**Background**

A university group studies linear parallel mechanisms: machines in which several legs, each with its own drive, hold one platform. It needs a bench-top filament printer built on such a mechanism, with its three drives in one straight line. The group will use it to show the principle and to test legs, calibration and control. Small PLA prints serve as the measure of how well it moves.

**Goals**

- The head only translates. Its position is a linear function of the three drive positions.
- It prints a block 70 mm wide (along the line of drives), 50 mm deep and 50 mm high.
- Each drive reaches 100 mm/s.
- The platform carries a 0.2 kg instrument besides the print head.
- The machine finds its own zero from any position after power-up.
- Any piece of a leg can be exchanged without undoing the drives.

**Constraints**

- Two machines a year, built by a small prototype workshop. No piece may need its own mould or press tool, and one person assembles the machine with hand tools.
- Filament is 1.75 mm PLA on 1 kg spools, 200 mm in diameter and 67 mm wide, with a 52 mm bore.
- It stands on a bench space 1000 mm wide and 600 mm deep, spool included.
- One person carries it: 10 kg at most, without spool.
- It runs from 230 V through a standard IEC 60320 C13 lead and draws no more than 100 W.
- A hand-operated stop cuts both mains poles. Releasing it must not restart motion or heating.
- It works indoors, in rooms up to 25 °C, for prints of several hours.

# The design

### What the legs must do

I take x along the line of drives, y to the rear and z up. The head weighs about 0.13 kg and the legs 0.3 kg; with the 0.2 kg instrument, 0.63 kg or 6.2 N hangs from the carriages.

Each leg has a slide and three parallel hinges, so it lets the platform turn only about its own hinge direction. With three different directions, the platform can't turn at all. The outer hinges lie level, 48° from the rail and mirrored; the middle ones lean 40° from upright. The carriages then follow

- left = x + 1.11 y
- middle = x − 1.19 z
- right = x − 1.11 y

| Choice | Taken | Alternative | Why it loses |
|---|---|---|---|
| Legs | two hinged links | pairs of ball-ended rods | position comes from square roots, not a linear rule |
| Outer hinges to rail | 48° | 65° | 50 mm of depth takes 107 mm of each slide, not 56: about 100 mm more rail |
| | | 30° | carriage errors reach y nearly doubled |
| Middle hinges from upright | 40° | 20° | 50 mm of height takes 137 mm of slide, not 60 |
| Drive motors | on the frame, with belts | on the carriages | 280 g each, on carriages of 47 g |
| Filament feeder | on the frame | on the head | its motor outweighs the whole payload |
| Base | 15 mm plywood | 5 mm steel | 0.30 m² of steel weighs 11.8 kg |

### Reach and rail

The outer links are 98 and 127 mm long. Over the working room their shoulder-to-wrist span runs from 114 to 209 mm. Printed stops at the elbows act at 55° and 160°, or 107 and 222 mm, so these legs can't straighten, and they keep the middle leg off the electronics. The middle links are 108 and 150 mm, for spans of 78 to 170 mm.

The rail is 500 mm long. At the right home switch, the right block's end stands 3 mm inside the rail's end.

### Three belts past one beam

A 20 × 40 profile lies flat, 10 mm above the board, with an MGN9 rail over its rear top slot. Two belts return inside its side slots; the third runs free behind it. All three stay at the beam's mid height, and each has a fixed NEMA 17 motor and a sliding idler.

A 20-tooth GT2 pulley moves 40 mm a turn, so 100 mm/s is only 150 rpm. The motor's 0.3 N m on a 6.37 mm radius gives 47 N; I rate the drive at the belt's working pull, 26 N. Holding the head takes 6.2 / 1.19 = 5.2 N from the middle drive. Accelerating head, instrument, legs and carriages at 2 m/s² adds 0.77 × 2 = 1.5 N.

### The middle leg carries the weight

The outer hinges are level, so those legs can't hold the head up. The middle leg takes 6.2 / cos 40° = 8.1 N along its hinge axes, which bends its links across their 12 mm thickness. At full span the head's centre is about 190 mm from the shoulder, which gives 8.1 × 0.19 = 1.5 N m there. Its two 625 bearings, 7 mm apart, take about 220 N each, against a static rating near 380 N.

Printed plastic creeps under a tight screw, so the clamping force runs through metal. Eight hinges have a steel bush; the middle shoulder has an aluminium core. Tightening to 3 N m gives about 3 kN. A turned spacer and a chosen shim between the inner rings take out the play. Bearing seats are milled after printing.

### Heat beside motors and filament

Each motor loses about 5.7 W. I estimate 72 °C at the axis motors in a 25 °C room, too hot for PETG, so their mounts are ABS. The feed gear must stay below PLA's 55 °C. Its motor therefore hangs in a bent, black aluminium stand that serves as heat sink.

The feeder gives 0.2 N m / 5.5 mm = 36 N on the filament, which reaches the head through a PTFE tube.

### Leads, zero and mains

The head's cables are tied to the platform, bow past the middle wrist and run under the middle forearm. The only other moving lead is a flat twin to a switch on the left carriage; it rolls in a trough behind the belt.

For homing, all three carriages run left together to one fixed switch, then right to the other. The middle carriage then runs alone to the switch on the left one.

Mains passes a fused, switched inlet and a latching two-pole stop. After a stop the processor starts afresh, unhomed, with heater and drivers off.

### Pieces and how they are made

At two a year, printing suits nearly every shaped piece. Each lies so that its main load runs along the layers where the shape allows.

| Pieces | Material | Process and what it asks |
|---|---|---|
| Base board | plywood | routed; all holes from one side |
| Beam | 6063-T6 | sawn profile, ends tapped M5 |
| End brackets, motor stand, feeder body | ABS | printed |
| Platform, head clamp | ABS | printed; platform's bush seats reamed |
| Links, carriages | PETG | printed; bearing and bush seats machined |
| Idler forks, caps, switch bracket, cable post, trough, spool holder, feeder lever, fan guard, controller case, bezel, knob | PETG | printed |
| Mains box, lid, terminal shroud | ABS V0 | printed |
| Feeder stand | 5052-H32 | laser-cut, bent, anodised |
| Hinge spacers; bushes | 6061-T6; 11SMnPb30 | turned, working faces in one chucking |
| Shoulder insert; supply brackets | 6061-T6; 6063-T6 | sawn, then milled; sawn, then drilled |
| Feeder spring | spring steel | coiled |
| Controller board | FR4 | four layers, soldered |

Rail, motors, belts, pulleys, bearings, shims, hot end, fans, drivers, display, switches, supply, glass and fasteners are bought.

### Assembly and service

Rail, carriages, brackets and two belts go onto the beam first, while it is loose and open to the hand. The axis is then screwed to the board with the other units, and the third belt is tied. The outer legs follow, then the platform, the middle leg, and the hot end with its fan. The legs block more rotations than they need to, so the last hinges are tightened while the head is moved by hand. Every hinge opens with one M5 screw.

### Check against the brief

| Target | Verdict |
|---|---|
| Translation only, linear rule | met by the hinge directions; link flex comes on top |
| 70 × 50 × 50 mm | met: 78 mm wide at the front of a 50 mm depth, 55 mm high |
| 100 mm/s a drive | met: 150 rpm, with 26 N rated against about 7 N, or 15 N with the brake below, plus friction |
| 0.2 kg instrument | met for drives and bearings; met for its fixing: the platform's side walls, about 3 mm thick, give a screw no hold, so a 12 × 18 mm ledge on the right one takes two M3 screws with nuts, clear of legs and fan; sag to be tested |
| Own zero | met: three switches; the middle carriage first lifts the nozzle, and the shared runs bend no leg, whatever the pose |
| Exchange of leg pieces | met for links, bearings and screws; missed for a carriage, whose belt must be untied; before release the belt grip must become a piece of its own, screwed to the carriage, so that the belt stays tied; room for its screws has to be found on each carriage, between links, belt and beam |
| Two a year, no moulds or press tools, hand assembly | met: shaped pieces are printed, cut, machined, bent or coiled with stock tools, then screwed, pressed or soldered by hand |
| Filament and spool | met: 74 mm of clear arm for a 67 mm spool |
| 1000 × 600 mm | met: about 865 × 520 mm with spool and tube |
| 10 kg | met: 7.4 kg estimated |
| 230 V, C13 lead, 100 W | met: C14 inlet; heater 40, motors 23, rest 10 W; at 85% supply efficiency, 86 W |
| Stop | met: two poles, no restart |
| 25 °C room, prints of several hours | to be tested over such a print: 51 °C estimated at the feed gear, 4 °C below the limit; if it gets hotter, the feed motor's current must come down |

These weak spots stay open until what each one asks for is done:

- **Soft legs.** The instrument adds 2.6 N to the middle leg. Its forearm alone, as a 16 × 12 mm cantilever, gives 2.6 × 150³ / (3 × 2000 × 2304) = 0.6 mm. I expect 1.3 to 2 mm at the nozzle and a first resonance near 9 Hz. A 5 × 5 levelling mesh removes steady sag at the glass, but it must be measured again as the plastic creeps. Higher up the leg's span differs, so the controller also needs a sag correction over height. Printing has to be slow; 100 mm/s is for travel. The usable print speed must be found by test; thicker middle links would raise it.
- **Crashes.** A nozzle driven into the glass at full pull puts 47 / sin 40° = 73 N on the middle leg, nine times its working load. That can dent its bearings or crack a link. Only the controller's limits prevent it so far. At full span the bearings' rating allows 380 × 7 / 190 = 14 N on the leg, so before release the glass needs a sprung seat with a switch that stops the drives below that.
- **No brakes.** The head is parked low before power-off. An emergency stop or a mains failure leaves no time for that, and the hot nozzle can sink onto a hand. No machine may go out until each axis motor's shaft has a friction brake that always drags, set to 1.5 times the head's 5.2 N at the belt, or 8 N of the motor's 47 N. It needs no current, and a hand can still push the head away. Its place has to be worked out, as motor and pulley leave only 6.5 mm of shaft between them.
- **Terminal shroud.** Its joints have 0.1 mm of room, less than the print's scatter; about one in five will need easing. Before release the room must grow, say to the 0.3 mm of my other printed fits, which still keeps fingers out.
- **Controller board.** Two connectors' ground pads have wide links to the copper planes, which draw off the iron's heat. The board is therefore warmed to about 100 °C from below before they are soldered.

The model still lacks the separate belt grips, the motor brakes, the sprung glass seat and the wider shroud joints.

design.py (build123d, millimetres) builds the pieces and their assembly, and ends with product, the parts list, where each made piece names the folder of its shop programs. Its other words: bodies: what moves as one, the first standing still; joins: how the copies of a body hold; joints: a tree, each at 0 in the pose drawn; stops: copies that meet at the end of a range; loops: pins that close a linkage; couples: gears, screws, belts and cables; followers: pushed along until they touch; springs: their two ends; cables: drawn only; order: each copy with the way it comes from, and how far; show: about six seconds of the product at work; yearly: how many are made in a year; spec: the ratings, loads, sizes and flows of such a product; drives: what moves each axis; tools: tool points with their payload. Part 1 of 4:

FILE: design.py
"""Colinear Tripteron: three belt-driven carriages on one rail move a filament print head by three two-link legs."""
import math

from build123d import *


# ---- Fasteners and printed fits
M3_CLEAR, M4_CLEAR, M5_CLEAR = 3.4, 4.5, 5.5
M3_SUNK_HEAD = 6.7
M3_WELL = 6.4  # room for an M3 head and its key
M3_NUT_AF, M3_NUT_H, M3_LOCK_H = 5.5, 2.4, 4
M5_NUT_AF, M5_NUT_H = 8, 4.7
TAP_PILOT, TAP_CLEAR, TAP_DEPTH, TAP_BOSS = 2.5, 3.2, 5.8, 6.4  # 2.9 tapping screws
SMALL_PILOT, SMALL_CLEAR = 1.9, 2.5  # 2.2 tapping screws
WOOD_PILOT, WOOD_HEAD, CLIP_PILOT, KEY_HOLE = 2.8, 8, 2, 8
EAR_T, EAR_W = 5, 16  # lugs that wood screws hold down
PLAY = 0.3  # a side, round what slides in a print
LEAD_IN = 0.4

# ---- Base board and glass
BOARD_T = 15
BOARD_OUTLINE = [(-435, -245), (179, -245), (246, -58), (350, -58), (350, 76), (150, 76), (150, 162), (-76, 162), (-76, 228), (-435, 228)]
BOARD_CORNER = 12
GLASS_W, GLASS_D, GLASS_T, GLASS_X, GLASS_Y = 335, 220, 4, 7.5, -122

# ---- Beam: 20 x 40 profile of the 20 series, slot 6, lying flat
BEAM_L, BEAM_W, BEAM_H, BEAM_CORNER = 550, 40, 20, 0.8
BEAM_LIFT = 10  # above the board
CORE_Y, CORE_D, CORE_TAP = 10, 4.2, 14
SLOT = [(3.2, 0), (3, 0.2), (3, 1.8), (5.5, 1.8), (5.5, 3.4), (2.8, 6.1)]  # half width, depth: a plain mouth, whose flat lips seat the rail
SLOT_LIP = SLOT[2][1]
HOLLOW = [(6.1, 2.8), (2.7, 6.2), (2.7, 8.2)]  # a quarter of the middle void
BELT_H = BEAM_LIFT + BEAM_H / 2  # all belts run at the beam's mid height
BEAM_Z = BOARD_T + BELT_H
BEAM_TOP = BEAM_Z + BEAM_H / 2

# ---- Rail MGN9 with blocks MGN9C
RAIL_L, RAIL_W, RAIL_H, RAIL_WAIST, RAIL_PITCH = 500, 9, 6.5, 7.4, 20
RAIL_HOLE, RAIL_BORE, RAIL_SINK = 3.5, 6, 3.5
RAIL_HOLES = [RAIL_PITCH * (k + 0.5) - RAIL_L / 2 for k in range(RAIL_L // RAIL_PITCH)]
RAIL_SCREWS = RAIL_HOLES[::2]
BLOCK_L, BLOCK_STEEL, BLOCK_W, BLOCK_H, BLOCK_GAP, BLOCK_TAP = 28.9, 18.9, 20, 10, 2, 3
BLOCK_HOLES = [(x, y) for x in (-5, 5) for y in (-7.5, 7.5)]
BLOCK_TOP = BEAM_TOP + BLOCK_H

# ---- Legs
SWING = 48  # outer hinges to the rail, in plan
LEAN = 40  # middle hinges from upright
UPPER_L, FORE_L, MID_UPPER_L, MID_FORE_L = 98, 127, 108, 150
LINK_W, LINK_T = 25, 12
WAIST_W, MID_WAIST_W, WAIST_AT, WAIST_BLEND = 15, 16, 0.39, 80
TRUSS_W, TRUSS_RIB, TRUSS_BAR, TRUSS_EYE = 15, 2.6, 5, 27
TRUSS_DEEP = 6  # a closed floor under the ribs stiffens the link against twist
BEARING_D, BEARING_BORE, BEARING_T, BEARING_RING = 16, 5, 5, 8.5  # 625-ZZ
SEAT_D, SHOULDER_D = BEARING_D - 0.08, 14
SHIM_T, BEARING_SHIM_D, BUSH_SHIM_D = 0.5, 10, 14  # DIN 988; a hinge's shims are chosen at assembly, 0.3 to 0.7 thick in steps of 0.05
PRELOAD = 0.05  # the hinge screw draws each inner ring in by this much, onto spacer and shim, which takes up the bearing's play
SPACER_D, SPACER_HUB, SPACER_CUP, SPACER_CUP_D = 13.2, 0.4, 0.2, 10.2  # its rim centres it in the shoulder, and its cup holds the shim
SPACER_L = LINK_T - 2 * (BEARING_T + PRELOAD) - SHIM_T
LINK_GAP, LAND_D, AXLE_HOLE = 0.5, 8, 5.1  # lands touch the inner rings only
STEP = LINK_T + LINK_GAP  # from one link's face to the next
BOSS_T, NIP = 9, 0.04  # the plastic round a bush, and how far the washer squeezes it before it lands on the bush's end
BUSH_D, BUSH_L, BUSH_LEAD, FLANGE_D, FLANGE_T = 8, BOSS_T - NIP, 0.3, 14, 1.5
BUSH_SEAT = BUSH_D - 0.08
WASHER_D, WASHER_T = 15, 1  # ISO 7093 M5
FLANGE_SEAT, WASHER_SEAT = FLANGE_D + 0.5, WASHER_D + 0.5  # spot faces
ELBOW_STOPS = (55, 160)  # included angles at which an outer forearm's flank and its heel land on the upper link's pad
PAD_W, PAD_H, PAD_END, HEEL_W, HEEL_REACH = 18, 4.5, 34, 12, 16
CLIP_AT, CLIP_W, CLIP_T, CLIP_REACH, CLIP_DEEP = (24, 80), 10, 1.2, 12, 8.4  # cable clips under the middle forearm
ARM_CLIP_D, WRIST_CLIP_D, BOARD_CLIP_D, MAINS_CLIP_D = 7, 6, 6, 6.5

HEAD_AT = Vector(7.5, -131.5, 103.5)

# ---- Carriages, about the middle of the block's top
DECK_L, DECK_T, DECK_FRONT, DECK_CORNER = 26, 3.5, -24, 3
SKIRT_H, SKIRT_Y = 7, -BLOCK_W / 2  # the skirt lies against the block's ground side, which squares the carriage to the rail
SHOULDER = Vector(9, -23, 16.5)  # right shoulder, on the link's outer face; the left is its mirror image
MID_SHOULDER = Vector(-9.5, 0, 21)
BOSS_W, KEY_WAY, SCREW_ROOM = 18, 3.4, 8  # a block screw lies under the boss's flank
WEDGE_H = 17
INSERT_L, INSERT_W, INSERT_SEAT, INSERT_TAP = 20, 24, 5.5, 15  # the middle shoulder's aluminium core
STRIKER = [(-16, -3), (-4, -3), (-4, 0), (-13, 10.5), (-16, 10.5)]  # x, z: it stays under the middle upper link's sweep
ARM_L, ARM_T = 18, 6  # rear belt arms
APRON_L, APRON_Y, APRON_T, APRON_DROP, APRON_ROUND = 19, -41.3, 8.5, 26, 6
FLAG_X = (2, 12)  # the right carriage's flag
TIE_SLOTS, TIE_SLOT = [(-4, 0), (-4, 2.7)], (3, 1.5)  # in the right carriage's deck
BUTTON_TAB = Vector(12, 16, 9)  # face of the left carriage's switch tab, on the switch's axis
LEAD_ARM_T, PERCH_AT, PERCH_S, PERCH_END, PERCH_TIE = 5, (46, -6), 4, -2, 3  # an arm carries the switch's lead over the belts, tied to a perch at this y, z
GRIP_T, GRIP_ROOF, GRIP_PLAY, HORN_L, HORN_T, JAW_T = 4.6, 3, 0.3, DECK_L, 2.4, 2.5
TIE_X, TIE_W, TIE_T, TIE_HEAD = 11.7, 2.5, 0.8, 4.2
TIE_LIP = 1.5  # keeps a tie from sliding off

# ---- Trough behind the left belt, in which the flat lead to the left carriage rolls, about the lead's fixed tie
TROUGH_X, TROUGH_START, TROUGH_L, TROUGH_TONGUE = -105, 5, 128, 6
TROUGH_W, TROUGH_WALL, TROUGH_FRONT_H, TROUGH_REAR_H = 4.6, 1.8, 23, 19
TROUGH_EARS = [(x, TROUGH_W / 2 + TROUGH_WALL + EAR_W / 2) for x in (22, 82)]
TWIN_D = 1.4  # flat twin lead, 2 x 0.25 mm2, finely stranded

# ---- Belt drives: GT2, 6 mm, 20 teeth
BELT_W, BELT_PITCH, BELT_BACK, BELT_LAND, BELT_TIP = 6, 2, 0.38, 0.25, 0.95
TOOTH_ROOT, TOOTH_CREST = 0.6, 0.4  # half widths
PULLEY_TEETH, PULLEY_D, PULLEY_L, PULLEY_HUB, PULLEY_FACE = 20, 16, 16, 7, 7
PITCH_R = PULLEY_TEETH * BELT_PITCH / (2 * math.pi)
PULLEY_MID = PULLEY_HUB + 1 + PULLEY_FACE / 2
LANE_Y, OUTER_LANE_Y = 22, 43  # pulley axes of the two belts that return in the beam's side slots, and of the free belt
IDLER_D, IDLER_W, IDLER_SLEEVE = 18, 8.6, 9.4
FORK_W, FORK_H, FORK_THROAT, FORK_L, FORK_NUT, PIN_D, PIN_L = 14, 17.4, 11, 23, 19.4, 5, 16
PIN_SEAT = PIN_D - 0.04
TENSION_AT = 33  # from the idler's axis to the tension screw's head

# ---- Motors: NEMA 17
MOTOR_S, MOTOR_L, MOTOR_FRONT, MOTOR_REAR, MOTOR_CORNER = 42.3, 40, 8, 9, 4.5
MOTOR_PITCH, MOTOR_TAP, PILOT_D, SHAFT_D, SHAFT_L, SHAFT_FLAT = 31, 4.5, 22, 5, 24, 2
MOTOR_HOLES = [(i * MOTOR_PITCH / 2, j * MOTOR_PITCH / 2) for i in (-1, 1) for j in (-1, 1)]
MOTOR_PLUG = (0, -MOTOR_S / 2 - 5, MOTOR_REAR / 2 - MOTOR_L)
MOTOR_H, MOTOR_PLATE = 40, 5  # motor's face above the board

# ---- End brackets, about the beam's end on the board, x outward
HOUSE_L, HOUSE_FRONT, HOUSE_REAR, END_WALL = 60, -35, 45, 5
MOTOR_X, IDLER_X = 38, 32
TUNNEL_W, TUNNEL_H = 19.4, 14
HOOD_L, HOOD_REAR, HOOD_ROUND, HOOD_BLEND = 12, 28, 30, 3
TOE_RIB, TOE_POCKET = 11, (-100, -45)  # the toe is hollow between two ribs
FOOT_IN, FOOT_OUT, FOOT_BEVEL, FOOT_TOE, FOOT_HEEL, FOOT_H, SADDLE_H, TOE_H = -30, 20, 2, -110, 57, 21.4, 15, 6
HOUSE_EARS = [(34, HOUSE_FRONT - 9), (34, HOUSE_REAR + 9)]
CAP_T, CAP_SCREWS = 5, [(-22, 34), (-22, 6), (22, 6)]
RIB_X, RIB_T, RIB_H, RIB_POCKET, OUTER_IDLER_X = -21, 11, 43, 17.5, -18
RIB_BUTTON = Vector(RIB_X, 33.5, 36)
STAND_X, STAND_L, STAND_GAP, STAND_LEG = -400, 44, 48, 5
STAND_EARS = [(-12, s * (STAND_GAP / 2 + STAND_LEG + 7)) for s in (-1, 1)]

# ---- Home switches: 7 mm panel push buttons
BUTTON_THREAD, BUTTON_BODY, BUTTON_DEEP, BUTTON_PANEL, BUTTON_REACH, BUTTON_TRAVEL = 7, 9, 9, 3, 11, 1.5
BRACKET_BUTTON = Vector(-234, -7, 70.5)
BRACKET_L, BRACKET_FRONT, BRACKET_REAR, BRACKET_BASE, BRACKET_CROWN = 28, -12, 5.5, 3, 7
BRACKET_SCREWS = [-23, -15]
POST_X, POST_L, POST_W, POST_H, FIN_T, FIN_H, POST_SCREW = -241, 21, 20, 24, 4, 30, -15

# ---- Platform and head, about the top of the heat sink
WRIST = Vector(41, 16.5, 0)
MID_WRIST = Vector(-8.5, 29.5, 12.5)
BODY_W, BODY_D, BODY_H, BROW_ROUND, WING_BLEND = 36, 16.5, 26, 4, 8
WING_L, LUG_D = 25, 20
LEDGE_END, LEDGE_Y, LEDGE_T, LEDGE_HOLES = 30, (-12, 6), 8, [(24, -8), (24, 2)]  # the instrument's seat, beside the fan and clear of the right forearm's eye
ROOF, CHEEK_T = 3.5, 3.5
CLAMP_D, CLAMP_DROP, PLENUM, HOT_GAP = 14, 7.5, 2.5, 5.2  # the clamp keeps this gap to the heater block
LEAD_AT, LEAD_HOLE = (0, 9.5), 3.2
TAIL_X, TAIL_W, TAIL_H, TAIL_ENDS, TAIL_TIE = 26, 5.4, 4, (26, 52), 48  # the head's cables are tied to this tail behind the right wing
SPUR_L, SPUR_TIE = 22, 17  # the cable from the heater's plug is tied to a like spur behind the left wing
RELIEF_Y, RELIEF_BAR = -8.2, 4  # the heater's own leads are tied to a bar in the head clamp's left cheek
HEATER_LEAD_D, HEATER_CABLE_D, SENSOR_CABLE_D = 1.6, 3.2, 2.8
HEAD_PLUG_AT, HEAD_PLUG_TURN, HEAD_PLUG_TILT, HEAD_PLUG_L = (-48, 1, -19.5), -28, 18, 20
FAN_S, FAN_T, FAN_PITCH, FAN_BORE, FAN_HUB, FAN_BLADES, FAN_Z = 30, 10, 24, 27.6, 16, 7, -18.5
FAN_SCREWS = [(s * FAN_PITCH / 2, FAN_PITCH / 2) for s in (-1, 1)]
GUARD_T, GUARD_RIM, GUARD_FIELD, CELL_PITCH, CELL_RIB = 2.5, 1.3, 29, 5.3, 1.3

# ---- Hot end, bought: CR-10 mount, two M3 screws 14 apart
SINK_W, SINK_T, SINK_L, SINK_CORE = 20, 12, 25, 9
SINK_HOLES = [(-7, -3), (7, -3)]
FIN_START, FIN_COUNT, FIN_PITCH, FIN_GAP = 6.5, 9, 2, 1.2
TUBE_BORE, COLLET_D, COLLET_DEEP = 4.2, 7, 5
BREAK_D, BREAK_SHANK, NECK_D, NECK_L, BREAK_THREAD, BREAK_BORE = 7, 12, 2.8, 2.5, 6, 2
HEATER_D, HEATER_L, HEATER_Y, HEATER_Z = 6, 20, 7.5, -5
SENSOR_D, SENSOR_L, SENSOR_Y, SENSOR_SCREW_X = 3, 15, 13.5, -4
HOT_FRONT, HOT_REAR, HOT_H, SOCK_T, SOCK_LIP = -5, 18, 11, 1.5, 0.6
NOZZLE_THREAD, NOZZLE_L = 5.5, 10.5

# ---- Feeder, about its motor's face
FEEDER_AT, FEEDER_H = (-280, 180), 41  # motor's face above the board
FEED_SHEET, FEED_BEND, FEED_CORNER, FEED_FOOT, FEED_FOOT_HOLE = 2.5, 2.5, 2, 46, 4.8  # the bent stand
FILAMENT_D, FILAMENT_Z, GEAR_D, GEAR_L, GEAR_Z = 1.75, 15, 11, 12, 7
BITE = 0.2  # the sprung roller presses the filament so far onto the teeth
FILAMENT_Y = (GEAR_D + FILAMENT_D) / 2 - BITE
ROLLER_D, ROLLER_T, ROLLER_RING, ROLLER_SEAT, ROLLER_PIN_L = 10, 4, 5.2, 3.1, 12  # 623-ZZ between two shims
ROLLER_Y = FILAMENT_Y + (FILAMENT_D + ROLLER_D) / 2
FEED_DECK, FEED_TOP, FEED_OUT = 9, 21, 34
GUIDE_NOSE, GUIDE_BORE, GUIDE_MOUTH, GUIDE_CONE = 5.5, 2.2, 5.2, 5  # both guides reach in between gear and roller
FITTING_WALL, FITTING_NUT_AF, FITTING_NUT_H, TUBE_SEAT = 2, 10, 3, 22
LEVER_Y, LEVER_W, LEVER_TAIL, SLEEVE_D = MOTOR_PITCH / 2, 10, -36, 6
SPRING_X, SPRING_D, SPRING_WIRE, SPRING_L, SPRING_FREE, SPRING_SEAT = -16, 7.5, 1, 16, 20.5, 2
SPRING_Y = LEVER_Y + LEVER_W / 2 - SPRING_SEAT

# ---- Holder for a 1 kg spool (200 x 67, bore 52), about the foot of its post
SPOOL_AT, HOLDER_W, HOLDER_T, HOLDER_H, HOLDER_ARM = (-414, 148), 30, 10, 160, 74
HOLDER_SCREWS = [(-8, -28), (8, -28)]

# ---- Supply, about its front left bottom corner
SUPPLY_AT, SUPPLY_TURN = (-269, 62.5), 16
SUPPLY_L, SUPPLY_D, SUPPLY_H, SUPPLY_WALL, SUPPLY_BAY = 205, 50, 110, 1.2, 16
VENT_PITCH, VENT_W, VENT_L, VENT_START, VENT_COUNT = 7.2, 3, 21, 31, 21
SUPPLY_DIMPLES = [(9, 102), (180, 102), *((x, z) for x in (29, 176) for z in (31, 80))]
SUPPLY_HEADS = [(30, 11), (94, 27), (200, 29)]  # screw heads on its top
TERMINAL_Z, TERMINAL_PITCH, TERMINAL_COUNT, TERMINAL_Y = 14, 9.5, 9, 11
BARRIER_END, BARRIER_Y, BARRIER_T, TERMINAL_COVER_T = SUPPLY_L - 2, TERMINAL_Y + 7, 1.5, 1
TERMINALS, CRIMP_L = [(SUPPLY_L - 9, TERMINAL_Z + k * TERMINAL_PITCH) for k in range(TERMINAL_COUNT)], 17
FLAG_REACH, FLAG_L = 10.5, 10  # angled crimps on the mains terminals
SHROUD_X, SHROUD_END, SHROUD_REAR, SHROUD_H, SHROUD_WALL = 174, 213, 75, 40, 3
SHROUD_GAP, SHROUD_LAP = 0.1, 3  # its joints to the supply, and how far its roof laps over the barrier
SHROUD_EARS = [(x, SHROUD_REAR + 7) for x in (SHROUD_X + 9, SHROUD_END - 9)]
ANGLE_LEG, ANGLE_T, ANGLE_L, ANGLE_HOLE, ANGLE_AT = 25, 4, 20, 15, (40, 183)

# ---- Mains box, about the middle of its floor
MAINS_AT, MAINS_CLIPS = (-375, -190), [(-360, -60), (-360, 70)]  # at the front, where the hand reaches the stop clear of the legs
MAINS_W, MAINS_D, MAINS_H, MAINS_WALL, LID_T = 70, 76, 62, 3, 3
MAINS_POSTS = [(i * (MAINS_W / 2 - 5), j * (MAINS_D / 2 - 5)) for i in (-1, 1) for j in (-1, 1)]
MAINS_SCREWS = [(-20, -18), (16, -22)]
INLET_W, INLET_H, INLET_Z, INLET_SCREW, GLAND_Z, STOP_Y = 47.5, 27.5, 33, 20, 18, -16

# ---- Controller, about the middle of its front bottom edge
CONTROL_AT, CONTROL_TURN = (66, 78), -12
CASE_W, CASE_D, BEZEL_D, BEZEL_H, CASE_WALL = 105, 72, 22, 57, 2
CASE_STEPS = [(BEZEL_D, 62), (28, 62.5), (28, 66), (51, 68), (51, 70), (54, 70), (62, 62), (CASE_D, 62)]  # the ribbed top: depth, height
CASE_EARS = [(s * (CASE_W / 2 + 7), 38) for s in (-1, 1)]
TONGUE_Y, TONGUE_Z, CASE_LUG, BEZEL_LUG = 16, (46, 16), 9, 5
CASE_SCREWS = [(s * (CASE_W + CASE_LUG) / 2, BEZEL_D - CASE_LUG / 2) for s in (-1, 1)]  # upright, beside the bezel
CABLE_SLOT = (-46, -24, 30, 39)  # where the cables pass the roof; it is open to the front, so they are laid in with their plugs on
LOOM_POST, LOOM_TIE_Z = 3, 70.5
WINDOW = (-38, 11, 18, 46)
CARD_SLOT, CARD_LEAD = (15, 46, 7, 11), 1
KNOB_AT, KNOB_D, KNOB_H, KNOB_GAP, ENCODER_D, ENCODER_L = (36, 29), 27, 8, 1, 6, 7.5
KNOB_SCREW_Z, KNOB_NUT, KNOB_MOUTH = 3.5, 8, 8.4
DISPLAY_Y, DISPLAY_HOLES = 7.6, [(x, z) for x in (-44, 44) for z in (10, 48)]
DISPLAY_HEADERS = (-22, 0)  # EXP1 and EXP2
SOCKET_AT, SOCKET_W, SOCKET_H, SOCKET_PAD = (29, 25), 8, 16, 1
SOCKET_HOLES = [(0, -12.5), (0, 12.5)]
SOCKET_DEEP, CUP_D, CUP_L, CUPS = 9, 4.3, 4, [(0, 3.6), (0, -3.6)]  # its solder cups, plus and minus
PCB_W, PCB_H, PCB_T, PCB_Y, PCB_Z = 96, 56, 1.6, CASE_D - 7, 31
PCB_HOLES = [(x, y) for x in (-44, 44) for y in (-24, 24)]
PLUGS = {"left motor": (-22, 23.5), "middle motor": (-4.5, 23.5), "right motor": (13, 23.5), "feed motor": (30.5, 23.5),
         "left home": (-24, -24.2), "middle home": (-15, -24.2), "right home": (-6, -24.2), "thermistor": (2.5, -24.2), "fan": (10, -23.8),
         "power": (-40.5, 13), "heater": (-40.5, -13), "display 1": (-13, -8.5), "display 2": (9, -8.5), "USB": (43.6, -14.5), "probe": (41.4, -3),
         "case fan": (-33.5, -23.8)}
PLUG_PITCH = 2.5
HEATER_PLUG_W, HEATER_PLUG_L, HEATER_PLUG_H, HEATER_PIN = 5.2, 10.2, 18, 1.8  # XT30, mated, pins 5 apart
HEATER_PINS = [(PLUGS["heater"][0], PLUGS["heater"][1] + s * PLUG_PITCH) for s in (-1, 1)]
DRIVERS = [(PLUGS[f"{axis} motor"][0], 8.3) for axis in ("left", "middle", "right", "feed")]
DRIVER_W, DRIVER_L, DRIVER_LIFT, STRIP_W, CHIP_T = 15.2, 20.3, 11, 2.5, 1.2  # DRV8825 carrier in two socket strips
COOLER_S, COOLER_H, COOLER_BASE, COOLER_FIN, COOLER_FINS = 9, 12, 1.5, 0.9, 4  # its heat sink
CASE_FAN_AT, GRILLE_SLOT, GRILLE_PITCH = (39, PCB_Z + DRIVERS[0][1]), 3, 4.6  # y, z on the right wall: it blows along the row of drivers

CUT, KEEP = Mode.SUBTRACT, Mode.INTERSECT
FRONT = Plane.XZ  # x to the right, y up, z toward the viewer


# ======== Features that many pieces share
def slab(x0, x1, y0, y1, z0, z1, mode=Mode.ADD):
    with Locations(((x0 + x1) / 2, (y0 + y1) / 2, (z0 + z1) / 2)):
        Box(abs(x1 - x0), abs(y1 - y0), abs(z1 - z0), mode=mode)


def rod(d, z0, z1, at=((0, 0),), on=Plane.XY, mode=Mode.ADD):
    with Locations(*[on.location * Pos(x, y, (z0 + z1) / 2) for x, y in at]):
        Cylinder(d / 2, abs(z1 - z0), mode=mode)


def bore(d, z0, z1, at=((0, 0),), on=Plane.XY):
    rod(d, z0, z1, at, on, CUT)


def funnel(mouth, d, z, way, at=((0, 0),), on=Plane.XY):
    """A 90 degree countersink from the face at z, which looks along way."""
    deep = (mouth - d) / 2
    with Locations(*[on.location * Pos(x, y, z - way * deep / 2) for x, y in at]):
        Cone(*(d / 2, mouth / 2)[::way], deep, mode=CUT)


def outline(points, radius=0):
    with BuildSketch(mode=Mode.PRIVATE) as sketch:
        with BuildLine():
            Polyline(*points, close=True)
        make_face()
        if radius:
            fillet(sketch.vertices(), radius)
    return sketch.sketch


def raised(sketch, z0, z1, on=Plane.XY, mode=Mode.ADD):
    extrude(on.offset(z0) * sketch, amount=z1 - z0, dir=on.z_dir, mode=mode)


def hexagon(flats, z0, z1, on=Plane.XY, mode=Mode.ADD):
    corner = flats / math.sqrt(3)
    raised(outline([(corner * math.cos(k * math.pi / 3), corner * math.sin(k * math.pi / 3)) for k in range(6)]), z0, z1, on, mode)


def turned(points, mode=Mode.ADD):
    revolve(FRONT * outline(points), Axis.Z, mode=mode)


def bush_seat(on=Plane.XY, behind=0):
    """A reamed hole between two spot faces; the washer's is sunk through what stands so far behind the boss."""
    bore(BUSH_SEAT, -BOSS_T, 0, on=on)
    bore(FLANGE_SEAT, -FLANGE_T, 0, on=on)
    funnel(BUSH_SEAT + 2 * LEAD_IN, BUSH_SEAT - 1, -FLANGE_T, 1, on=on)
    bore(WASHER_SEAT, -BOSS_T - behind, SHIM_T - BOSS_T, on=on)


def wood_screw_holes(at):
    bore(M4_CLEAR, 0, EAR_T, at)
    funnel(WOOD_HEAD, M4_CLEAR, EAR_T, 1, at)


def ears(at, turn):
    with BuildSketch(mode=Mode.PRIVATE) as lugs:
        for spot, angle in zip(at, turn):
            with Locations(Location(spot, angle)):
                Circle(EAR_W / 2)
                Rectangle(EAR_W / 2 + 1, EAR_W, align=(Align.MIN, Align.CENTER))
    raised(lugs.sketch, 0, EAR_T)
    wood_screw_holes(at)


# ======== Kinematics
def outer_axis(side):
    return Vector(side * math.cos(math.radians(SWING)), -math.sin(math.radians(SWING)), 0)


def sided(point, side):
    return Vector(side * point.X, point.Y, point.Z)


MID_AXIS = Vector(-math.sin(math.radians(LEAN)), 0, math.cos(math.radians(LEAN)))


class Leg:
    """Where a leg's carriage, links and hinges stand for the head at HEAD_AT. Each hinge's z is its axis, out of the screw head."""

    def __init__(self, name, axis, shoulder, wrist, upper, fore):
        self.name, self.axis = name, axis
        wrist = HEAD_AT + wrist
        start = Vector(0, CORE_Y, BLOCK_TOP) + shoulder
        self.x = ((wrist - start).dot(axis) + STEP) / axis.X
        shoulder = start + Vector(self.x, 0, 0)
        span = wrist + axis * STEP - shoulder
        along = (upper ** 2 - fore ** 2 + span.length ** 2) / (2 * span.length)
        up = axis.cross(span).normalized()
        elbow = shoulder + span.normalized() * along + up * math.copysign(math.sqrt(upper ** 2 - along ** 2), up.Z)
        self.opening = (shoulder - elbow).get_angle(shoulder + span - elbow)
        self.carriage = Pos(self.x, CORE_Y, BLOCK_TOP)
        self.upper = Plane(shoulder, elbow - shoulder, axis).location
        self.fore = Plane(elbow - axis * STEP, wrist + axis * STEP - elbow, axis).location
        self.hinges = [hinge_plane(shoulder, axis).location, self.fore * Pos(0, 0, STEP), hinge_plane(wrist, axis).location]


def hinge_plane(origin, axis):
    return Plane(origin, Vector(0, 0, 1).cross(axis), axis)


LEFT = Leg("left", outer_axis(-1), sided(SHOULDER, -1), sided(WRIST, -1), UPPER_L, FORE_L)
MIDDLE = Leg("middle", MID_AXIS, MID_SHOULDER, MID_WRIST, MID_UPPER_L, MID_FORE_L)
RIGHT = Leg("right", outer_axis(1), SHOULDER, WRIST, UPPER_L, FORE_L)
LEGS = [LEFT, MIDDLE, RIGHT]

# ---- Where the units stand
RIGHT_END = Pos(BEAM_L / 2, 0, BOARD_T)
LEFT_END = Pos(-BEAM_L / 2, 0, BOARD_T) * Rot(0, 0, 180)
STANDS = [Pos(STAND_X, OUTER_LANE_Y, BOARD_T), Pos(*FEEDER_AT, BOARD_T) * Rot(0, 0, 90)]
FEEDER = Pos(*FEEDER_AT, BOARD_T + FEEDER_H)
SUPPLY = Pos(*SUPPLY_AT, BOARD_T) * Rot(0, 0, SUPPLY_TURN)
ANGLES = [SUPPLY * Pos(x, 0, 0) * Rot(0, 0, 180) for x in ANGLE_AT]
MAINS = Pos(*MAINS_AT, BOARD_T) * Rot(0, 0, 90)
SPOOL = Pos(*SPOOL_AT, BOARD_T)
TROUGH = Pos(TROUGH_X, CORE_Y + PERCH_AT[0], BOARD_T)
CONTROL = Pos(*CONTROL_AT, BOARD_T) * Rot(0, 0, CONTROL_TURN)
WOOD_SCREWS = [place * Pos(x, y, top) for place, spots, top in (
    (RIGHT_END, HOUSE_EARS, EAR_T), (LEFT_END, HOUSE_EARS, EAR_T), (STANDS[0], STAND_EARS, EAR_T), (STANDS[1], STAND_EARS, FEED_SHEET),
    *((angle, [(0, ANGLE_HOLE)], ANGLE_T) for angle in ANGLES), (MAINS, MAINS_SCREWS, EAR_T), (CONTROL, CASE_EARS, EAR_T),
    (SUPPLY, SHROUD_EARS, EAR_T), (SPOOL, HOLDER_SCREWS, EAR_T), (TROUGH, TROUGH_EARS, EAR_T)) for x, y in spots]
# Cable clips: the bundle runs along y
CLIPS = [*(MIDDLE.fore * Plane((s, -CLIP_REACH, -LINK_T), (0, 1, 0), (0, 0, -1)).location for s in CLIP_AT),
         Pos(-58, 92, BOARD_T) * Rot(0, 0, 90), *(Pos(x, y, BOARD_T) for x, y in MAINS_CLIPS)]
CLIP_SIZES = [ARM_CLIP_D, WRIST_CLIP_D, BOARD_CLIP_D, MAINS_CLIP_D, MAINS_CLIP_D]
CLIP_SCREWS = [clip * Pos(CLIP_REACH, 0, 2 * CLIP_T) for clip in CLIPS]
# Each carriage's belt grip: on the pitch line, +y toward the teeth
GRIP_Z = BEAM_Z - BLOCK_TOP
GRIPS = [Pos(0, OUTER_LANE_Y - PITCH_R - CORE_Y, GRIP_Z), Pos(0, LANE_Y + PITCH_R - CORE_Y, GRIP_Z) * Rot(0, 0, 180), Pos(0, -LANE_Y - PITCH_R - CORE_Y, GRIP_Z)]
# Each belt: x of its pulley, x of its idler, y of both
LANES = [(STAND_X, BEAM_L / 2 + OUTER_IDLER_X, OUTER_LANE_Y), (BEAM_L / 2 + MOTOR_X, -BEAM_L / 2 - IDLER_X, LANE_Y), (-BEAM_L / 2 - MOTOR_X, BEAM_L / 2 + IDLER_X, -LANE_Y)]
# Holes through the board: pilots, and a way for the key to each motor screw
BOARD_HOLES = {WOOD_PILOT: [(s.position.X, s.position.Y) for s in WOOD_SCREWS], CLIP_PILOT: [(s.position.X, s.position.Y) for s in CLIP_SCREWS[2:]],
               KEY_HOLE: [(x + dx, y + dy) for x, _, y in LANES for dx, dy in MOTOR_HOLES]}


# ======== Frame
def make_base_board():
    with BuildPart() as board:
        raised(outline(BOARD_OUTLINE, BOARD_CORNER), 0, BOARD_T)
        for d, spots in BOARD_HOLES.items():
            bore(d, 0, BOARD_T, spots)
    return board.part


def beam_section():
    """The profile's rim and its middle void, as (y, z) corners."""
    notch = [(-w, d) for w, d in SLOT] + SLOT[::-1]
    rim = []
    for (ty, tz), length, across, slots in (((1, 0), BEAM_W, BEAM_H, (-CORE_Y, CORE_Y)), ((0, 1), BEAM_H, BEAM_W, (0,)),
                                            ((-1, 0), BEAM_W, BEAM_H, (-CORE_Y, CORE_Y)), ((0, -1), BEAM_H, BEAM_W, (0,))):
        side = [(BEAM_CORNER - length / 2, 0), *((s + w, d) for s in slots for w, d in notch), (length / 2 - BEAM_CORNER, 0)]
        rim += [(ty * s + tz * (across / 2 - d), tz * s - ty * (across / 2 - d)) for s, d in side]
    half = HOLLOW + [(-y, z) for y, z in HOLLOW[::-1]]
    return rim, half + [(-y, -z) for y, z in half]


def make_beam():
    rim, void = beam_section()
    cores = [(-CORE_Y, 0), (CORE_Y, 0)]
    with BuildPart() as beam:
        raised(outline(rim), -BEAM_L / 2, BEAM_L / 2, Plane.YZ)
        raised(outline(void), -BEAM_L / 2, BEAM_L / 2, Plane.YZ, CUT)
        bore(CORE_D, -BEAM_L / 2, BEAM_L / 2, cores, Plane.YZ)
        for end in (-1, 1):
            bore(5, end * BEAM_L / 2, end * (BEAM_L / 2 - CORE_TAP), cores, Plane.YZ)  # M5
    return beam.part


def idler_tunnel(x0, wheel_end, fork_end, y):
    slab(x0, wheel_end, y - TUNNEL_W / 2, y + TUNNEL_W / 2, BELT_H - TUNNEL_H / 2, BELT_H + TUNNEL_H / 2, CUT)
    slab(x0, fork_end, y - FORK_W / 2 - PLAY, y + FORK_W / 2 + PLAY, BELT_H - FORK_H / 2 - PLAY, BELT_H + FORK_H / 2 + PLAY, CUT)


BELT_WAY = LANE_Y + PITCH_R + 2.4  # half the width that beam and belts take


def belt_window(x0, x1, side):
    slab(x0, x1, side * (LANE_Y - PITCH_R - 1), side * (LANE_Y + PITCH_R + 1.4), BELT_H - BELT_W / 2 - 1, BELT_H + BELT_W / 2 + 1, CUT)


def beam_hood():
    with BuildPart() as hood:
        slab(-HOOD_L, HOUSE_L, HOUSE_FRONT, HOOD_REAR, BEAM_LIFT + BEAM_H + PLAY, MOTOR_H)
        fillet(hood.edges().filter_by(Axis.Z).group_by(Axis.X)[0].sort_by(Axis.Y)[0], HOOD_ROUND)
        fillet(hood.edges().group_by(Axis.Z)[-1].filter_by(GeomType.CIRCLE), HOOD_BLEND)
    return hood.part


def end_bracket(front):
    """Foot, beam socket, motor seat and idler tunnel. front: 1 where the toe points to -y, -1 on the bracket that stands turned round."""
    side = BEAM_W / 2 + PLAY
    motor = [(MOTOR_X + x, LANE_Y + y) for x, y in MOTOR_HOLES]
    with BuildPart() as bracket:
        sole = [(FOOT_TOE, 0), (FOOT_TOE, TOE_H), (-BELT_WAY - 8, FOOT_H), (-BELT_WAY, FOOT_H), (-BELT_WAY, SADDLE_H), (BELT_WAY, SADDLE_H), (FOOT_HEEL, TOE_H), (FOOT_HEEL, 0)]
        raised(outline([(front * y, z) for y, z in sole]), FOOT_IN, FOOT_OUT, Plane.YZ)
        raised(outline([(FOOT_IN, 2), (FOOT_IN + FOOT_BEVEL, FOOT_H), (FOOT_IN, FOOT_H)]), FOOT_TOE, -FOOT_TOE, FRONT, CUT)
        raised(outline([(-side, BEAM_LIFT), (side, BEAM_LIFT), (side, SADDLE_H - 1), (side + 1, SADDLE_H), (-side - 1, SADDLE_H), (-side, SADDLE_H - 1)]), FOOT_IN, 0, Plane.YZ, CUT)
        x0, x1, (y0, y1) = FOOT_IN + TOE_RIB, FOOT_OUT - TOE_RIB, TOE_POCKET
        raised(outline([(x0, front * y0), (x1, front * y0), (x1, front * y1), (x0, front * y1)], 4), TOE_H, FOOT_H, mode=CUT)
        slab(0, HOUSE_L, HOUSE_FRONT, 0, 0, BEAM_LIFT + BEAM_H + PLAY)
        slab(0, HOUSE_L, 0, HOUSE_REAR, 0, MOTOR_H)
        add(beam_hood())
        # NEMA 17 seat; its screws go in from below
        bore(PILOT_D + PLAY, BELT_H, MOTOR_H, [(MOTOR_X, LANE_Y)])
        funnel(PILOT_D + 1.5, PILOT_D, MOTOR_H, 1, [(MOTOR_X, LANE_Y)])
        bore(M3_CLEAR, 0, MOTOR_H, motor)
        bore(M3_WELL, 0, MOTOR_H - MOTOR_PLATE, motor)
        # Tunnels, high enough for the key to the pulley's set screws; belt windows and beam screws
        slab(END_WALL, HOUSE_L, LANE_Y - TUNNEL_W / 2, LANE_Y + TUNNEL_W / 2, BELT_H - TUNNEL_H / 2, BELT_H + PULLEY_MID - 0.5, CUT)
        slab(END_WALL, HOUSE_L, -LANE_Y, LANE_Y, BELT_H - TUNNEL_H / 2, BELT_H + TUNNEL_H / 2, CUT)
        idler_tunnel(END_WALL, HOUSE_L, HOUSE_L, -LANE_Y)
        for lane in (-1, 1):
            belt_window(0, END_WALL, lane)
        bore(M5_CLEAR, 0, END_WALL, [(-CORE_Y, BELT_H), (CORE_Y, BELT_H)], Plane.YZ)
        bore(TAP_PILOT, HOUSE_L - TAP_DEPTH - 3, HOUSE_L, CAP_SCREWS, Plane.YZ)
        ears(HOUSE_EARS, (90, -90))
    return bracket.part


def make_left_bracket():
    with BuildPart() as bracket:
        add(end_bracket(-1))
    return bracket.part


def make_right_bracket():
    wall, shelf = OUTER_IDLER_X + TENSION_AT, RIB_BUTTON.Z - BUTTON_BODY / 2 - 0.7
    button = [(RIB_BUTTON.Y, RIB_BUTTON.Z)]
    with BuildPart() as bracket:
        add(end_bracket(1))
        slab(RIB_X, RIB_X + RIB_T, HOOD_REAR - 4, FOOT_HEEL, 0, RIB_H)
        slab(RIB_X, 0, HOOD_REAR - 4, FOOT_HEEL, 0, shelf)
        slab(0, wall, HOUSE_REAR - 4, FOOT_HEEL, 0, shelf)
        slab(0, RIB_POCKET, HOOD_REAR, HOUSE_REAR, shelf, MOTOR_H, CUT)  # the switch goes in here from behind
        slab(wall, HOUSE_L, OUTER_LANE_Y - M3_WELL / 2, FOOT_HEEL, BELT_H - M3_WELL / 2, BELT_H + M3_WELL / 2, CUT)  # for the tension screw's key
        belt_window(RIB_X, 0, 1)
        idler_tunnel(FOOT_IN, 0, wall - CAP_T, OUTER_LANE_Y)
        bore(M3_CLEAR, wall - CAP_T, wall, [(OUTER_LANE_Y, BELT_H)], Plane.YZ)
        bore(BUTTON_THREAD + PLAY, RIB_X, 0, button, Plane.YZ)
        bore(BUTTON_BODY + 2 * PLAY, RIB_X + BUTTON_PANEL, 0, button, Plane.YZ)
    return bracket.part


def make_end_cap():
    with BuildPart() as cap:
        slab(HOUSE_FRONT, OUTER_LANE_Y - M3_WELL / 2, PLAY, MOTOR_H, 0, CAP_T)
        chamfer(cap.edges().group_by(Axis.Z)[-1], 1)
        bore(TAP_CLEAR, 0, CAP_T, CAP_SCREWS)
        bore(M3_CLEAR, 0, CAP_T, [(-LANE_Y, BELT_H)])
    return cap.part


def make_motor_stand():  # for a NEMA 17
    half = STAND_GAP / 2
    with BuildPart() as bridge:
        slab(-STAND_L / 2, STAND_L / 2, -half - STAND_LEG, half + STAND_LEG, 0, MOTOR_H)
        fillet(bridge.edges().filter_by(Axis.X).group_by(Axis.Z)[-1], 3)
        slab(-STAND_L / 2, STAND_L / 2, STAND_EARS[0][1] - 7, STAND_EARS[1][1] + 7, 0, EAR_T)
        slab(-STAND_L / 2, STAND_L / 2, -half, half, 0, MOTOR_H - MOTOR_PLATE, CUT)
        bore(PILOT_D + PLAY, 0, MOTOR_H)
        tear = (PILOT_D + PLAY) / 2 / math.sqrt(2)  # the pilot hole lies while it prints
        raised(outline([(0, 0), (tear, -tear), (2 * tear, 0), (tear, tear)]), 0, MOTOR_H, mode=CUT)
        bore(M3_CLEAR, 0, MOTOR_H, MOTOR_HOLES)
        wood_screw_holes(STAND_EARS)
    return bridge.part


def make_feeder_stand():  # for a NEMA 17
    """Its motor hangs inside. The black aluminium is that motor's heat sink, so the feed gear doesn't soften the filament."""
    t, half = FEED_SHEET, STAND_GAP / 2
    leg = [(half + t, FEEDER_H + t), (half + t, t), (FEED_FOOT, t), (FEED_FOOT, 0), (half, 0), (half, FEEDER_H)]
    with BuildSketch() as hat:
        add(outline(leg + [(-y, z) for y, z in leg[::-1]]))
        for z, radius in ((0, FEED_BEND + t), (t, FEED_BEND), (FEEDER_H, FEED_BEND), (FEEDER_H + t, FEED_BEND + t)):
            fillet([corner for corner in hat.vertices() if abs(corner.Y - z) < 0.1 and half - 0.1 < abs(corner.X) < half + t + 0.1], radius)
    with BuildPart() as bridge:
        raised(hat.sketch, -STAND_L / 2, STAND_L / 2, Plane.YZ)
        fillet([edge for end in (0, -1) for edge in bridge.edges().filter_by(Axis.Z).group_by(Axis.Y)[end]], FEED_CORNER)
        bore(PILOT_D + PLAY, FEEDER_H, FEEDER_H + t)
        bore(M3_CLEAR, FEEDER_H, FEEDER_H + t, MOTOR_HOLES)
        bore(FEED_FOOT_HOLE, 0, t, STAND_EARS)
        funnel(WOOD_HEAD, FEED_FOOT_HOLE, t, 1, STAND_EARS)
    return bridge.part


def make_idler_fork():
    with BuildPart() as fork:
        rod(FORK_W, -FORK_H / 2, FORK_H / 2)
        slab(0, FORK_L, -FORK_W / 2, FORK_W / 2, -FORK_H / 2, FORK_H / 2)
        chamfer(fork.faces().sort_by(Axis.X)[-1].edges(), 2 * LEAD_IN)
        slab(-FORK_W, FORK_THROAT, -FORK_W, FORK_W, -IDLER_SLEEVE / 2 - 0.2, IDLER_SLEEVE / 2 + 0.2, CUT)
        bore(PIN_SEAT, -FORK_H / 2, FORK_H / 2)
        funnel(PIN_D + 2 * LEAD_IN, PIN_D - 1, FORK_H / 2, 1)
        bore(M3_CLEAR, FORK_THROAT, FORK_L, on=Plane.YZ)
        slab(FORK_NUT - M3_LOCK_H - PLAY, FORK_NUT, -(M3_NUT_AF + PLAY) / 2, (M3_NUT_AF + PLAY) / 2, -3.4, FORK_H, CUT)
    return fork.part


def make_switch_bracket():
    """Origin on the beam, under the switch's panel face."""
    high, middle = BRACKET_BUTTON.Z - BEAM_TOP, (BRACKET_FRONT + BRACKET_REAR) / 2
    with BuildPart() as bracket:
        slab(-BUTTON_PANEL, 0, BRACKET_FRONT, BRACKET_REAR, 0, high + BRACKET_CROWN)
        fillet(bracket.edges().filter_by(Axis.X).group_by(Axis.Z)[-1], BRACKET_CROWN)
        slab(-BRACKET_L, 0, BRACKET_FRONT, BRACKET_REAR, 0, BRACKET_BASE)
        gusset = outline([(-BUTTON_PANEL, 0), (-BUTTON_PANEL, high - 1), (2 - BRACKET_L, BRACKET_BASE), (2 - BRACKET_L, 0)])
        raised(gusset, -BRACKET_FRONT - BUTTON_PANEL, -BRACKET_FRONT, FRONT)
        bore(BUTTON_THREAD + PLAY, -BUTTON_PANEL, 0, [(0, high)], Plane.YZ)
        bore(M3_CLEAR, 0, BRACKET_BASE, [(x, -CORE_Y - BRACKET_BUTTON.Y) for x in BRACKET_SCREWS])
    return bracket.part


def make_cable_post():
    """Straddles the rail's left end as its stop; the fin has an eye for the home switch's cable."""
    with BuildPart() as post:
        slab(-FIN_T, 0, -POST_W / 2, POST_W / 2 + 4, 0, FIN_H)
        fillet(post.edges().filter_by(Axis.X).group_by(Axis.Z)[-1], 4)
        slab(-POST_L, 0, -POST_W / 2, POST_W / 2 - 5, 0, POST_H)
        slab(-POST_L, 0, -POST_W / 2, POST_W / 2, 0, RAIL_H + 4)
        slab(-RAIL_L / 2 - POST_X - PLAY, 0, -RAIL_W / 2 - PLAY, RAIL_W / 2 + PLAY, 0, RAIL_H + PLAY, CUT)
        bore(5, -FIN_T, 0, [(POST_W / 2 - 1, POST_H - 1)], Plane.YZ)
        bore(M3_CLEAR, 0, POST_H, [(POST_SCREW, 0)])
        bore(M3_WELL, BRACKET_BASE, POST_H, [(POST_SCREW, 0)])
    return post.part


def make_lead_trough():
    """Its front wall keeps the lead off the belt; the lead is tied down to the tongue at its end."""
    half = TROUGH_W / 2 + TROUGH_WALL
    with BuildPart() as trough:
        slab(TROUGH_START, TROUGH_L, -half, -TROUGH_W / 2, 0, TROUGH_FRONT_H)
        slab(TROUGH_START, TROUGH_L, TROUGH_W / 2, half, 0, TROUGH_REAR_H)
        chamfer(trough.edges().filter_by(Axis.X).filter_by_position(Axis.Z, TROUGH_REAR_H, TROUGH_FRONT_H), LEAD_IN)
        slab(TROUGH_START, TROUGH_L, -half, half, 0, EAR_T)
        slab(-TROUGH_TONGUE, TROUGH_START, -PERCH_S / 2, PERCH_S / 2, 0, EAR_T)
        slab(-TIE_W / 2 - PLAY, TIE_W / 2 + PLAY, -half, half, 0, EAR_T - PERCH_S, CUT)
        ears(TROUGH_EARS, (-90, -90))
    return trough.part


# ======== Carriages
def belt_grip():
    """The belt's ends are pushed up into its slit, where they butt; ties press them onto the teeth of its two horns."""
    back, slit, edge = -BELT_BACK, -BELT_BACK - GRIP_PLAY, BELT_W / 2
    with BuildPart() as grip:
        slab(-ARM_L / 2, ARM_L / 2, back - JAW_T, BELT_TIP + GRIP_T, -edge, edge + GRIP_ROOF)
        raised(outline([(slit - LEAD_IN, -edge), (BELT_TIP, -edge), (BELT_TIP, edge), (slit, edge), (slit, 1 - edge)]), -HORN_L / 2, HORN_L / 2, Plane.YZ, CUT)
        slab(-HORN_L / 2, HORN_L / 2, BELT_TIP, BELT_TIP + HORN_T, -edge, edge)
        for x in range(1 - HORN_L // 2, HORN_L // 2, BELT_PITCH):  # GT2
            raised(outline([(x - TOOTH_ROOT, BELT_TIP), (x - TOOTH_CREST, BELT_LAND), (x + TOOTH_CREST, BELT_LAND), (x + TOOTH_ROOT, BELT_TIP)]), -edge, edge)
    return grip.part


def deck(rear):
    with BuildSketch(mode=Mode.PRIVATE) as plan:
        with Locations((0, (DECK_FRONT + rear) / 2)):
            RectangleRounded(DECK_L, rear - DECK_FRONT, DECK_CORNER)
    return plan.sketch


def shoulder_seat(side):
    return hinge_plane(sided(SHOULDER, side), outer_axis(side)).offset(-STEP)


def shoulder_boss(side):
    seat = shoulder_seat(side)
    rod(BOSS_W, -BOSS_T, 0, on=seat)
    raised(outline([(-BOSS_W / 2, 0), (BOSS_W / 2, 0), (BOSS_W / 2, -SHOULDER.Z), (-BOSS_W / 2, -SHOULDER.Z)]), -BOSS_T, 0, seat)
    bush_seat(seat)


def outer_screws(side):
    """MGN9C: M3 on 10 x 15. The hole under the shoulder's axle stays empty, so that the boss is whole."""
    return sorted([(x, y) for x, y in BLOCK_HOLES if y > 0 or x * side > 0], key=lambda hole: hole[1])


def outer_screw_holes(side):
    """The front screw slides in under the boss from the carriage's end; only its key comes down from above."""
    x, y = outer_screws(side)[0]
    bore(M3_CLEAR, 0, DECK_T, outer_screws(side))
    for width, top in ((M3_WELL, DECK_T + SCREW_ROOM), (KEY_WAY, SHOULDER.Z + BOSS_W)):
        bore(width, DECK_T, top, [(x, y)])
        slab(x, side * DECK_L, y - width / 2, y + width / 2, DECK_T, top, CUT)

def make_left_carriage():
    tab, arm = BUTTON_TAB, GRIPS[0].position.Y - BELT_BACK - GRIP_PLAY - LEAD_IN
    (y, z), half = PERCH_AT, PERCH_S / 2
    with BuildPart() as carriage:
        raised(deck(arm), -SKIRT_H, DECK_T)
        shoulder_boss(-1)
        raised(deck(arm), -SKIRT_H, 2 * WEDGE_H, mode=KEEP)
        slab(-DECK_L, DECK_L, SKIRT_Y, arm, -SKIRT_H, 0, CUT)
        rod(13, tab.X - BUTTON_PANEL, tab.X, [(tab.Y, tab.Z)], Plane.YZ)
        slab(tab.X - BUTTON_PANEL, tab.X, tab.Y - 6.5, tab.Y + 6.5, 0, tab.Z)
        raised(outline([(arm - 3, -3), (y - half, z - half), (y + half, z - half), (y + half, z + half), (y - half, z + half), (arm, DECK_T), (arm - 3, DECK_T)]),
               tab.X - LEAD_ARM_T, tab.X, Plane.YZ)
        slab(PERCH_END, tab.X, y - half, y + half, z - half, z + half)
        slab(PERCH_END, PERCH_END + TIE_LIP, y - half, y + half, z - half - TIE_LIP, z)
        bore(BUTTON_THREAD + PLAY, tab.X - BUTTON_PANEL, tab.X, [(tab.Y, tab.Z)], Plane.YZ)
        bore(13, tab.X, DECK_L, [(tab.Y, tab.Z)], Plane.YZ)  # the switch's nut turns here
        slab(-ARM_L / 2, ARM_L / 2, arm - ARM_T, arm, GRIP_Z - BELT_W / 2, 0)
        add(belt_grip().moved(GRIPS[0]))
        outer_screw_holes(-1)
    return carriage.part


def make_middle_carriage():
    seat, rear, arm = hinge_plane(MID_SHOULDER, MID_AXIS), BUTTON_TAB.Y + 5, GRIPS[1].position.Y - BELT_TIP - GRIP_T
    with BuildPart() as carriage:
        slab(-DECK_L / 2, DECK_L / 2, DECK_FRONT, rear, -SKIRT_H, WEDGE_H)
        fillet(carriage.edges().filter_by(Axis.Z), 1)
        slab(-DECK_L, DECK_L, SKIRT_Y, rear, -SKIRT_H, 0, CUT)
        split(bisect_by=seat.offset(-STEP), keep=Keep.BOTTOM)
        raised(outline(STRIKER), -rear, 1 - BUTTON_TAB.Y, FRONT)  # strikes the left carriage's switch
        slab(-ARM_L / 2, ARM_L / 2, arm, arm + ARM_T + 1, GRIP_Z + BELT_W / 2, 0)
        add(belt_grip().moved(GRIPS[1]))
        slab(-DECK_L / 2, INSERT_L / 2 + 2 * PLAY, -INSERT_W / 2, INSERT_W / 2 + PLAY, DECK_T, WEDGE_H, CUT)  # its front wall squares the insert
        bore(M3_CLEAR, 0, DECK_T, BLOCK_HOLES)
    return carriage.part


def make_shoulder_insert():
    """The middle shoulder's axle is screwed into it, and the four block screws hold it down."""
    seat = hinge_plane(MID_SHOULDER, MID_AXIS).offset(-STEP)
    with BuildPart() as insert:
        slab(-INSERT_L / 2, INSERT_L / 2, -INSERT_W / 2, INSERT_W / 2, DECK_T, WEDGE_H)
        split(bisect_by=seat, keep=Keep.BOTTOM)
        rod(LAND_D, 0, LINK_GAP + PRELOAD, on=seat)
        bore(5, -INSERT_TAP, 1, on=seat)  # M5, right through
        bore(M3_CLEAR, DECK_T, WEDGE_H, BLOCK_HOLES)
        bore(M3_WELL, INSERT_SEAT, WEDGE_H, BLOCK_HOLES)
    return insert.part


def make_right_carriage():
    rear, flag = BLOCK_W / 2 + 2, RIB_BUTTON + RIGHT_END.position - Vector(0, CORE_Y, BLOCK_TOP)
    with BuildPart() as carriage:
        slab(-DECK_L, DECK_L, APRON_Y, rear, -APRON_DROP, DECK_T)
        fillet(carriage.edges().filter_by(Axis.X).group_by(Axis.Z)[-1].sort_by(Axis.Y)[0], APRON_ROUND)
        shoulder_boss(1)
        half = [(APRON_L / 2 - 1, APRON_Y), (APRON_L / 2, APRON_Y + 1), (APRON_L / 2, DECK_FRONT - 3), (DECK_L / 2, SKIRT_Y - 4), (DECK_L / 2, rear - 2), (DECK_L / 2 - 2, rear)]
        raised(outline(half + [(-x, y) for x, y in half[::-1]]), -APRON_DROP, 2 * WEDGE_H, mode=KEEP)
        slab(-DECK_L, DECK_L, APRON_Y + APRON_T, rear, -APRON_DROP, -SKIRT_H, CUT)
        slab(-DECK_L, DECK_L, SKIRT_Y, rear, -SKIRT_H, 0, CUT)
        slab(*FLAG_X, rear - 3, flag.Y + 2, 0, DECK_T)  # flag for the right home switch
        slab(*FLAG_X, rear + 2, flag.Y + 2, flag.Z - 2, 0)
        run = GRIPS[2].position.Y
        slab(-DECK_L, DECK_L, run - BELT_BACK - GRIP_PLAY - LEAD_IN, run + BELT_TIP, -APRON_DROP, GRIP_Z + BELT_W / 2, CUT)
        add(belt_grip().moved(GRIPS[2]))
        outer_screw_holes(1)
        with BuildSketch():
            with Locations(*TIE_SLOTS):
                Rectangle(*TIE_SLOT)
        extrude(amount=DECK_T, mode=CUT)
    return carriage.part


# ======== Links: the outer face lies on z = 0, the first hinge at the origin
def bearing_eyes(at):  # two 625 bearings against a shoulder
    bore(SHOULDER_D, -LINK_T, 0, at)
    for face, way in ((0, 1), (-LINK_T, -1)):
        bore(SEAT_D, face, face - way * BEARING_T, at)
        funnel(SEAT_D + 2 * LEAD_IN, SEAT_D - 1, face, way, at)


def waist(length, width):
    """Where a forearm's flank reaches its waist, and the angle round the eye at which it sets out."""
    corner = Vector(round(WAIST_AT * length), width / 2)
    return corner, math.atan2(corner.Y, corner.X) + math.acos(LINK_W / 2 / corner.length)


def tangent(turn, y):
    """The x at which a line that touches the eye at that angle passes y."""
    return (LINK_W / 2 - y * math.sin(turn)) / math.cos(turn)


# The stop faces all touch the elbow's eye, at these angles from the pad's and the heel's middle, so they meet flat
PAD_TURN = math.radians(ELBOW_STOPS[0]) - waist(FORE_L, WAIST_W)[1]
HEEL_TURN = math.radians(180 - ELBOW_STOPS[1]) - PAD_TURN


def stop_pad(elbow):
    """A wedge on the inner face, which serves the left leg and the right. A stalled drive presses the forearm's flank on it with 260 N, 11 MPa at most."""
    half = [(tangent(PAD_TURN, y), y) for y in (LEAD_IN, PAD_W / 2)] + [(PAD_END, PAD_W / 2)]
    raised(outline([(elbow - x, side * y) for side in (1, -1) for x, y in half[::side]]), -LINK_T - PAD_H, -LINK_T)


def stop_heel():
    """Lands on the pad's other face before the leg is straight, where a stalled drive gives only 80 N."""
    tip = (LINK_W / 2 - HEEL_REACH * math.cos(HEEL_TURN)) / math.sin(HEEL_TURN)
    half = [(HEEL_REACH, tip), (tangent(HEEL_TURN, HEEL_W / 2), HEEL_W / 2), (0, HEEL_W / 2)]
    raised(outline([(-x, side * y) for side in (1, -1) for x, y in half[::side]]), LINK_GAP - PAD_H, 0)


def upper_link(length, stop=False):
    start, bar, edge = LINK_W / 2, (length - TRUSS_BAR) / 2, TRUSS_W / 2
    slope = (edge - TRUSS_RIB / 2) / (length / 2 - start)  # of the crossed ribs
    heel = slope * TRUSS_BAR / 2 + TRUSS_RIB / 2
    windows = [[(start, TRUSS_RIB - edge), (start + (edge - TRUSS_RIB) / slope, 0), (start, edge - TRUSS_RIB)],
               *([(start, s * edge), (bar, s * edge), (bar, s * heel)] for s in (-1, 1))]
    eyes = [(0, 0), (length, 0)]
    with BuildPart() as pockets:
        for window in windows:
            raised(outline(window, 0.3), -TRUSS_DEEP, 0)
            raised(outline([(length - x, y) for x, y in window], 0.3), -TRUSS_DEEP, 0)
        bore(TRUSS_EYE, -TRUSS_DEEP, 0, eyes)
    with BuildPart() as link:
        with BuildSketch():
            with Locations((length / 2, 0)):
                SlotCenterToCenter(length, LINK_W)
        extrude(amount=-LINK_T)
        chamfer(link.edges().filter_by(Plane.XY), LEAD_IN)
        add(pockets.part, mode=CUT)
        bearing_eyes(eyes)
        if stop:
            stop_pad(length)
    return link.part


def forearm(length, width, clips=(), stop=False):
    r, (corner, turn) = LINK_W / 2, waist(length, width)
    flank = [(r * math.cos(turn), r * math.sin(turn)), (corner.X, corner.Y)]
    flank += [(length - x, y) for x, y in flank[::-1]]
    under = [(x, -y) for x, y in flank]
    with BuildPart() as link:
        with BuildSketch():
            with BuildLine():
                FilletPolyline(*flank, radius=WAIST_BLEND)
                FilletPolyline(*under, radius=WAIST_BLEND)
                ThreePointArc(flank[0], (-r, 0), under[0])
                ThreePointArc(flank[-1], (length + r, 0), under[-1])
            make_face()
        extrude(amount=LINK_T, dir=(0, 0, -1))
        chamfer(link.edges().filter_by(Plane.XY), LEAD_IN)
        if stop:
            stop_heel()
        bush_seat(behind=LINK_T - BOSS_T)
        bearing_eyes([(length, 0)])
        for x in clips:
            bore(TAP_PILOT, -LINK_T, CLIP_DEEP - LINK_T, [(x, 0)])
    return link.part


def make_upper_link():
    return upper_link(UPPER_L, stop=True)


def make_middle_upper_link():
    return upper_link(MID_UPPER_L)


def make_forearm():
    return forearm(FORE_L, WAIST_W, stop=True)


def make_middle_forearm():
    return forearm(MID_FORE_L, MID_WAIST_W, CLIP_AT)


def ring(outside, inside, length):
    with BuildPart() as part:
        rod(outside, 0, length)
        bore(inside, 0, length)
    return part.part


def make_hinge_spacer():
    with BuildPart() as spacer:
        rod(LAND_D, 0, SPACER_HUB)
        rod(SPACER_D, SPACER_HUB, SPACER_L + SPACER_CUP)
        bore(SPACER_CUP_D, SPACER_L, SPACER_L + SPACER_CUP)
        bore(M5_CLEAR, 0, SPACER_L)
    return spacer.part


def make_hinge_bush():
    """Pressed into the piece that holds a hinge's axle. Flange and shim nip the plastic with 11 MPa and carry the tilting moment;
    the rest of the screw's force goes steel on steel, through 24 mm2 at the shank's end."""
    with BuildPart() as bush:
        turned([(0, -BUSH_L), ((BUSH_D - BUSH_LEAD) / 2, -BUSH_L), (BUSH_D / 2, BUSH_LEAD - BUSH_L), (BUSH_D / 2, 0), (0, 0)])
        rod(FLANGE_D, -FLANGE_T, 0)
        rod(LAND_D, 0, LINK_GAP + PRELOAD)
        bore(AXLE_HOLE, -BUSH_L, 1)
    return bush.part


# ======== Head
CLAMP_SCREWS = [(x, FAN_Z + z) for x, z in FAN_SCREWS]
CLAMP_LOW, CLAMP_CHEEK = HOT_GAP - SINK_L - NECK_L, (FAN_S - SINK_W) / 2 - PLAY


def wrist_seats():
    return [hinge_plane(wrist, axis).offset(-STEP) for wrist, axis in ((sided(WRIST, -1), outer_axis(-1)), (MID_WRIST, MID_AXIS), (WRIST, outer_axis(1)))]
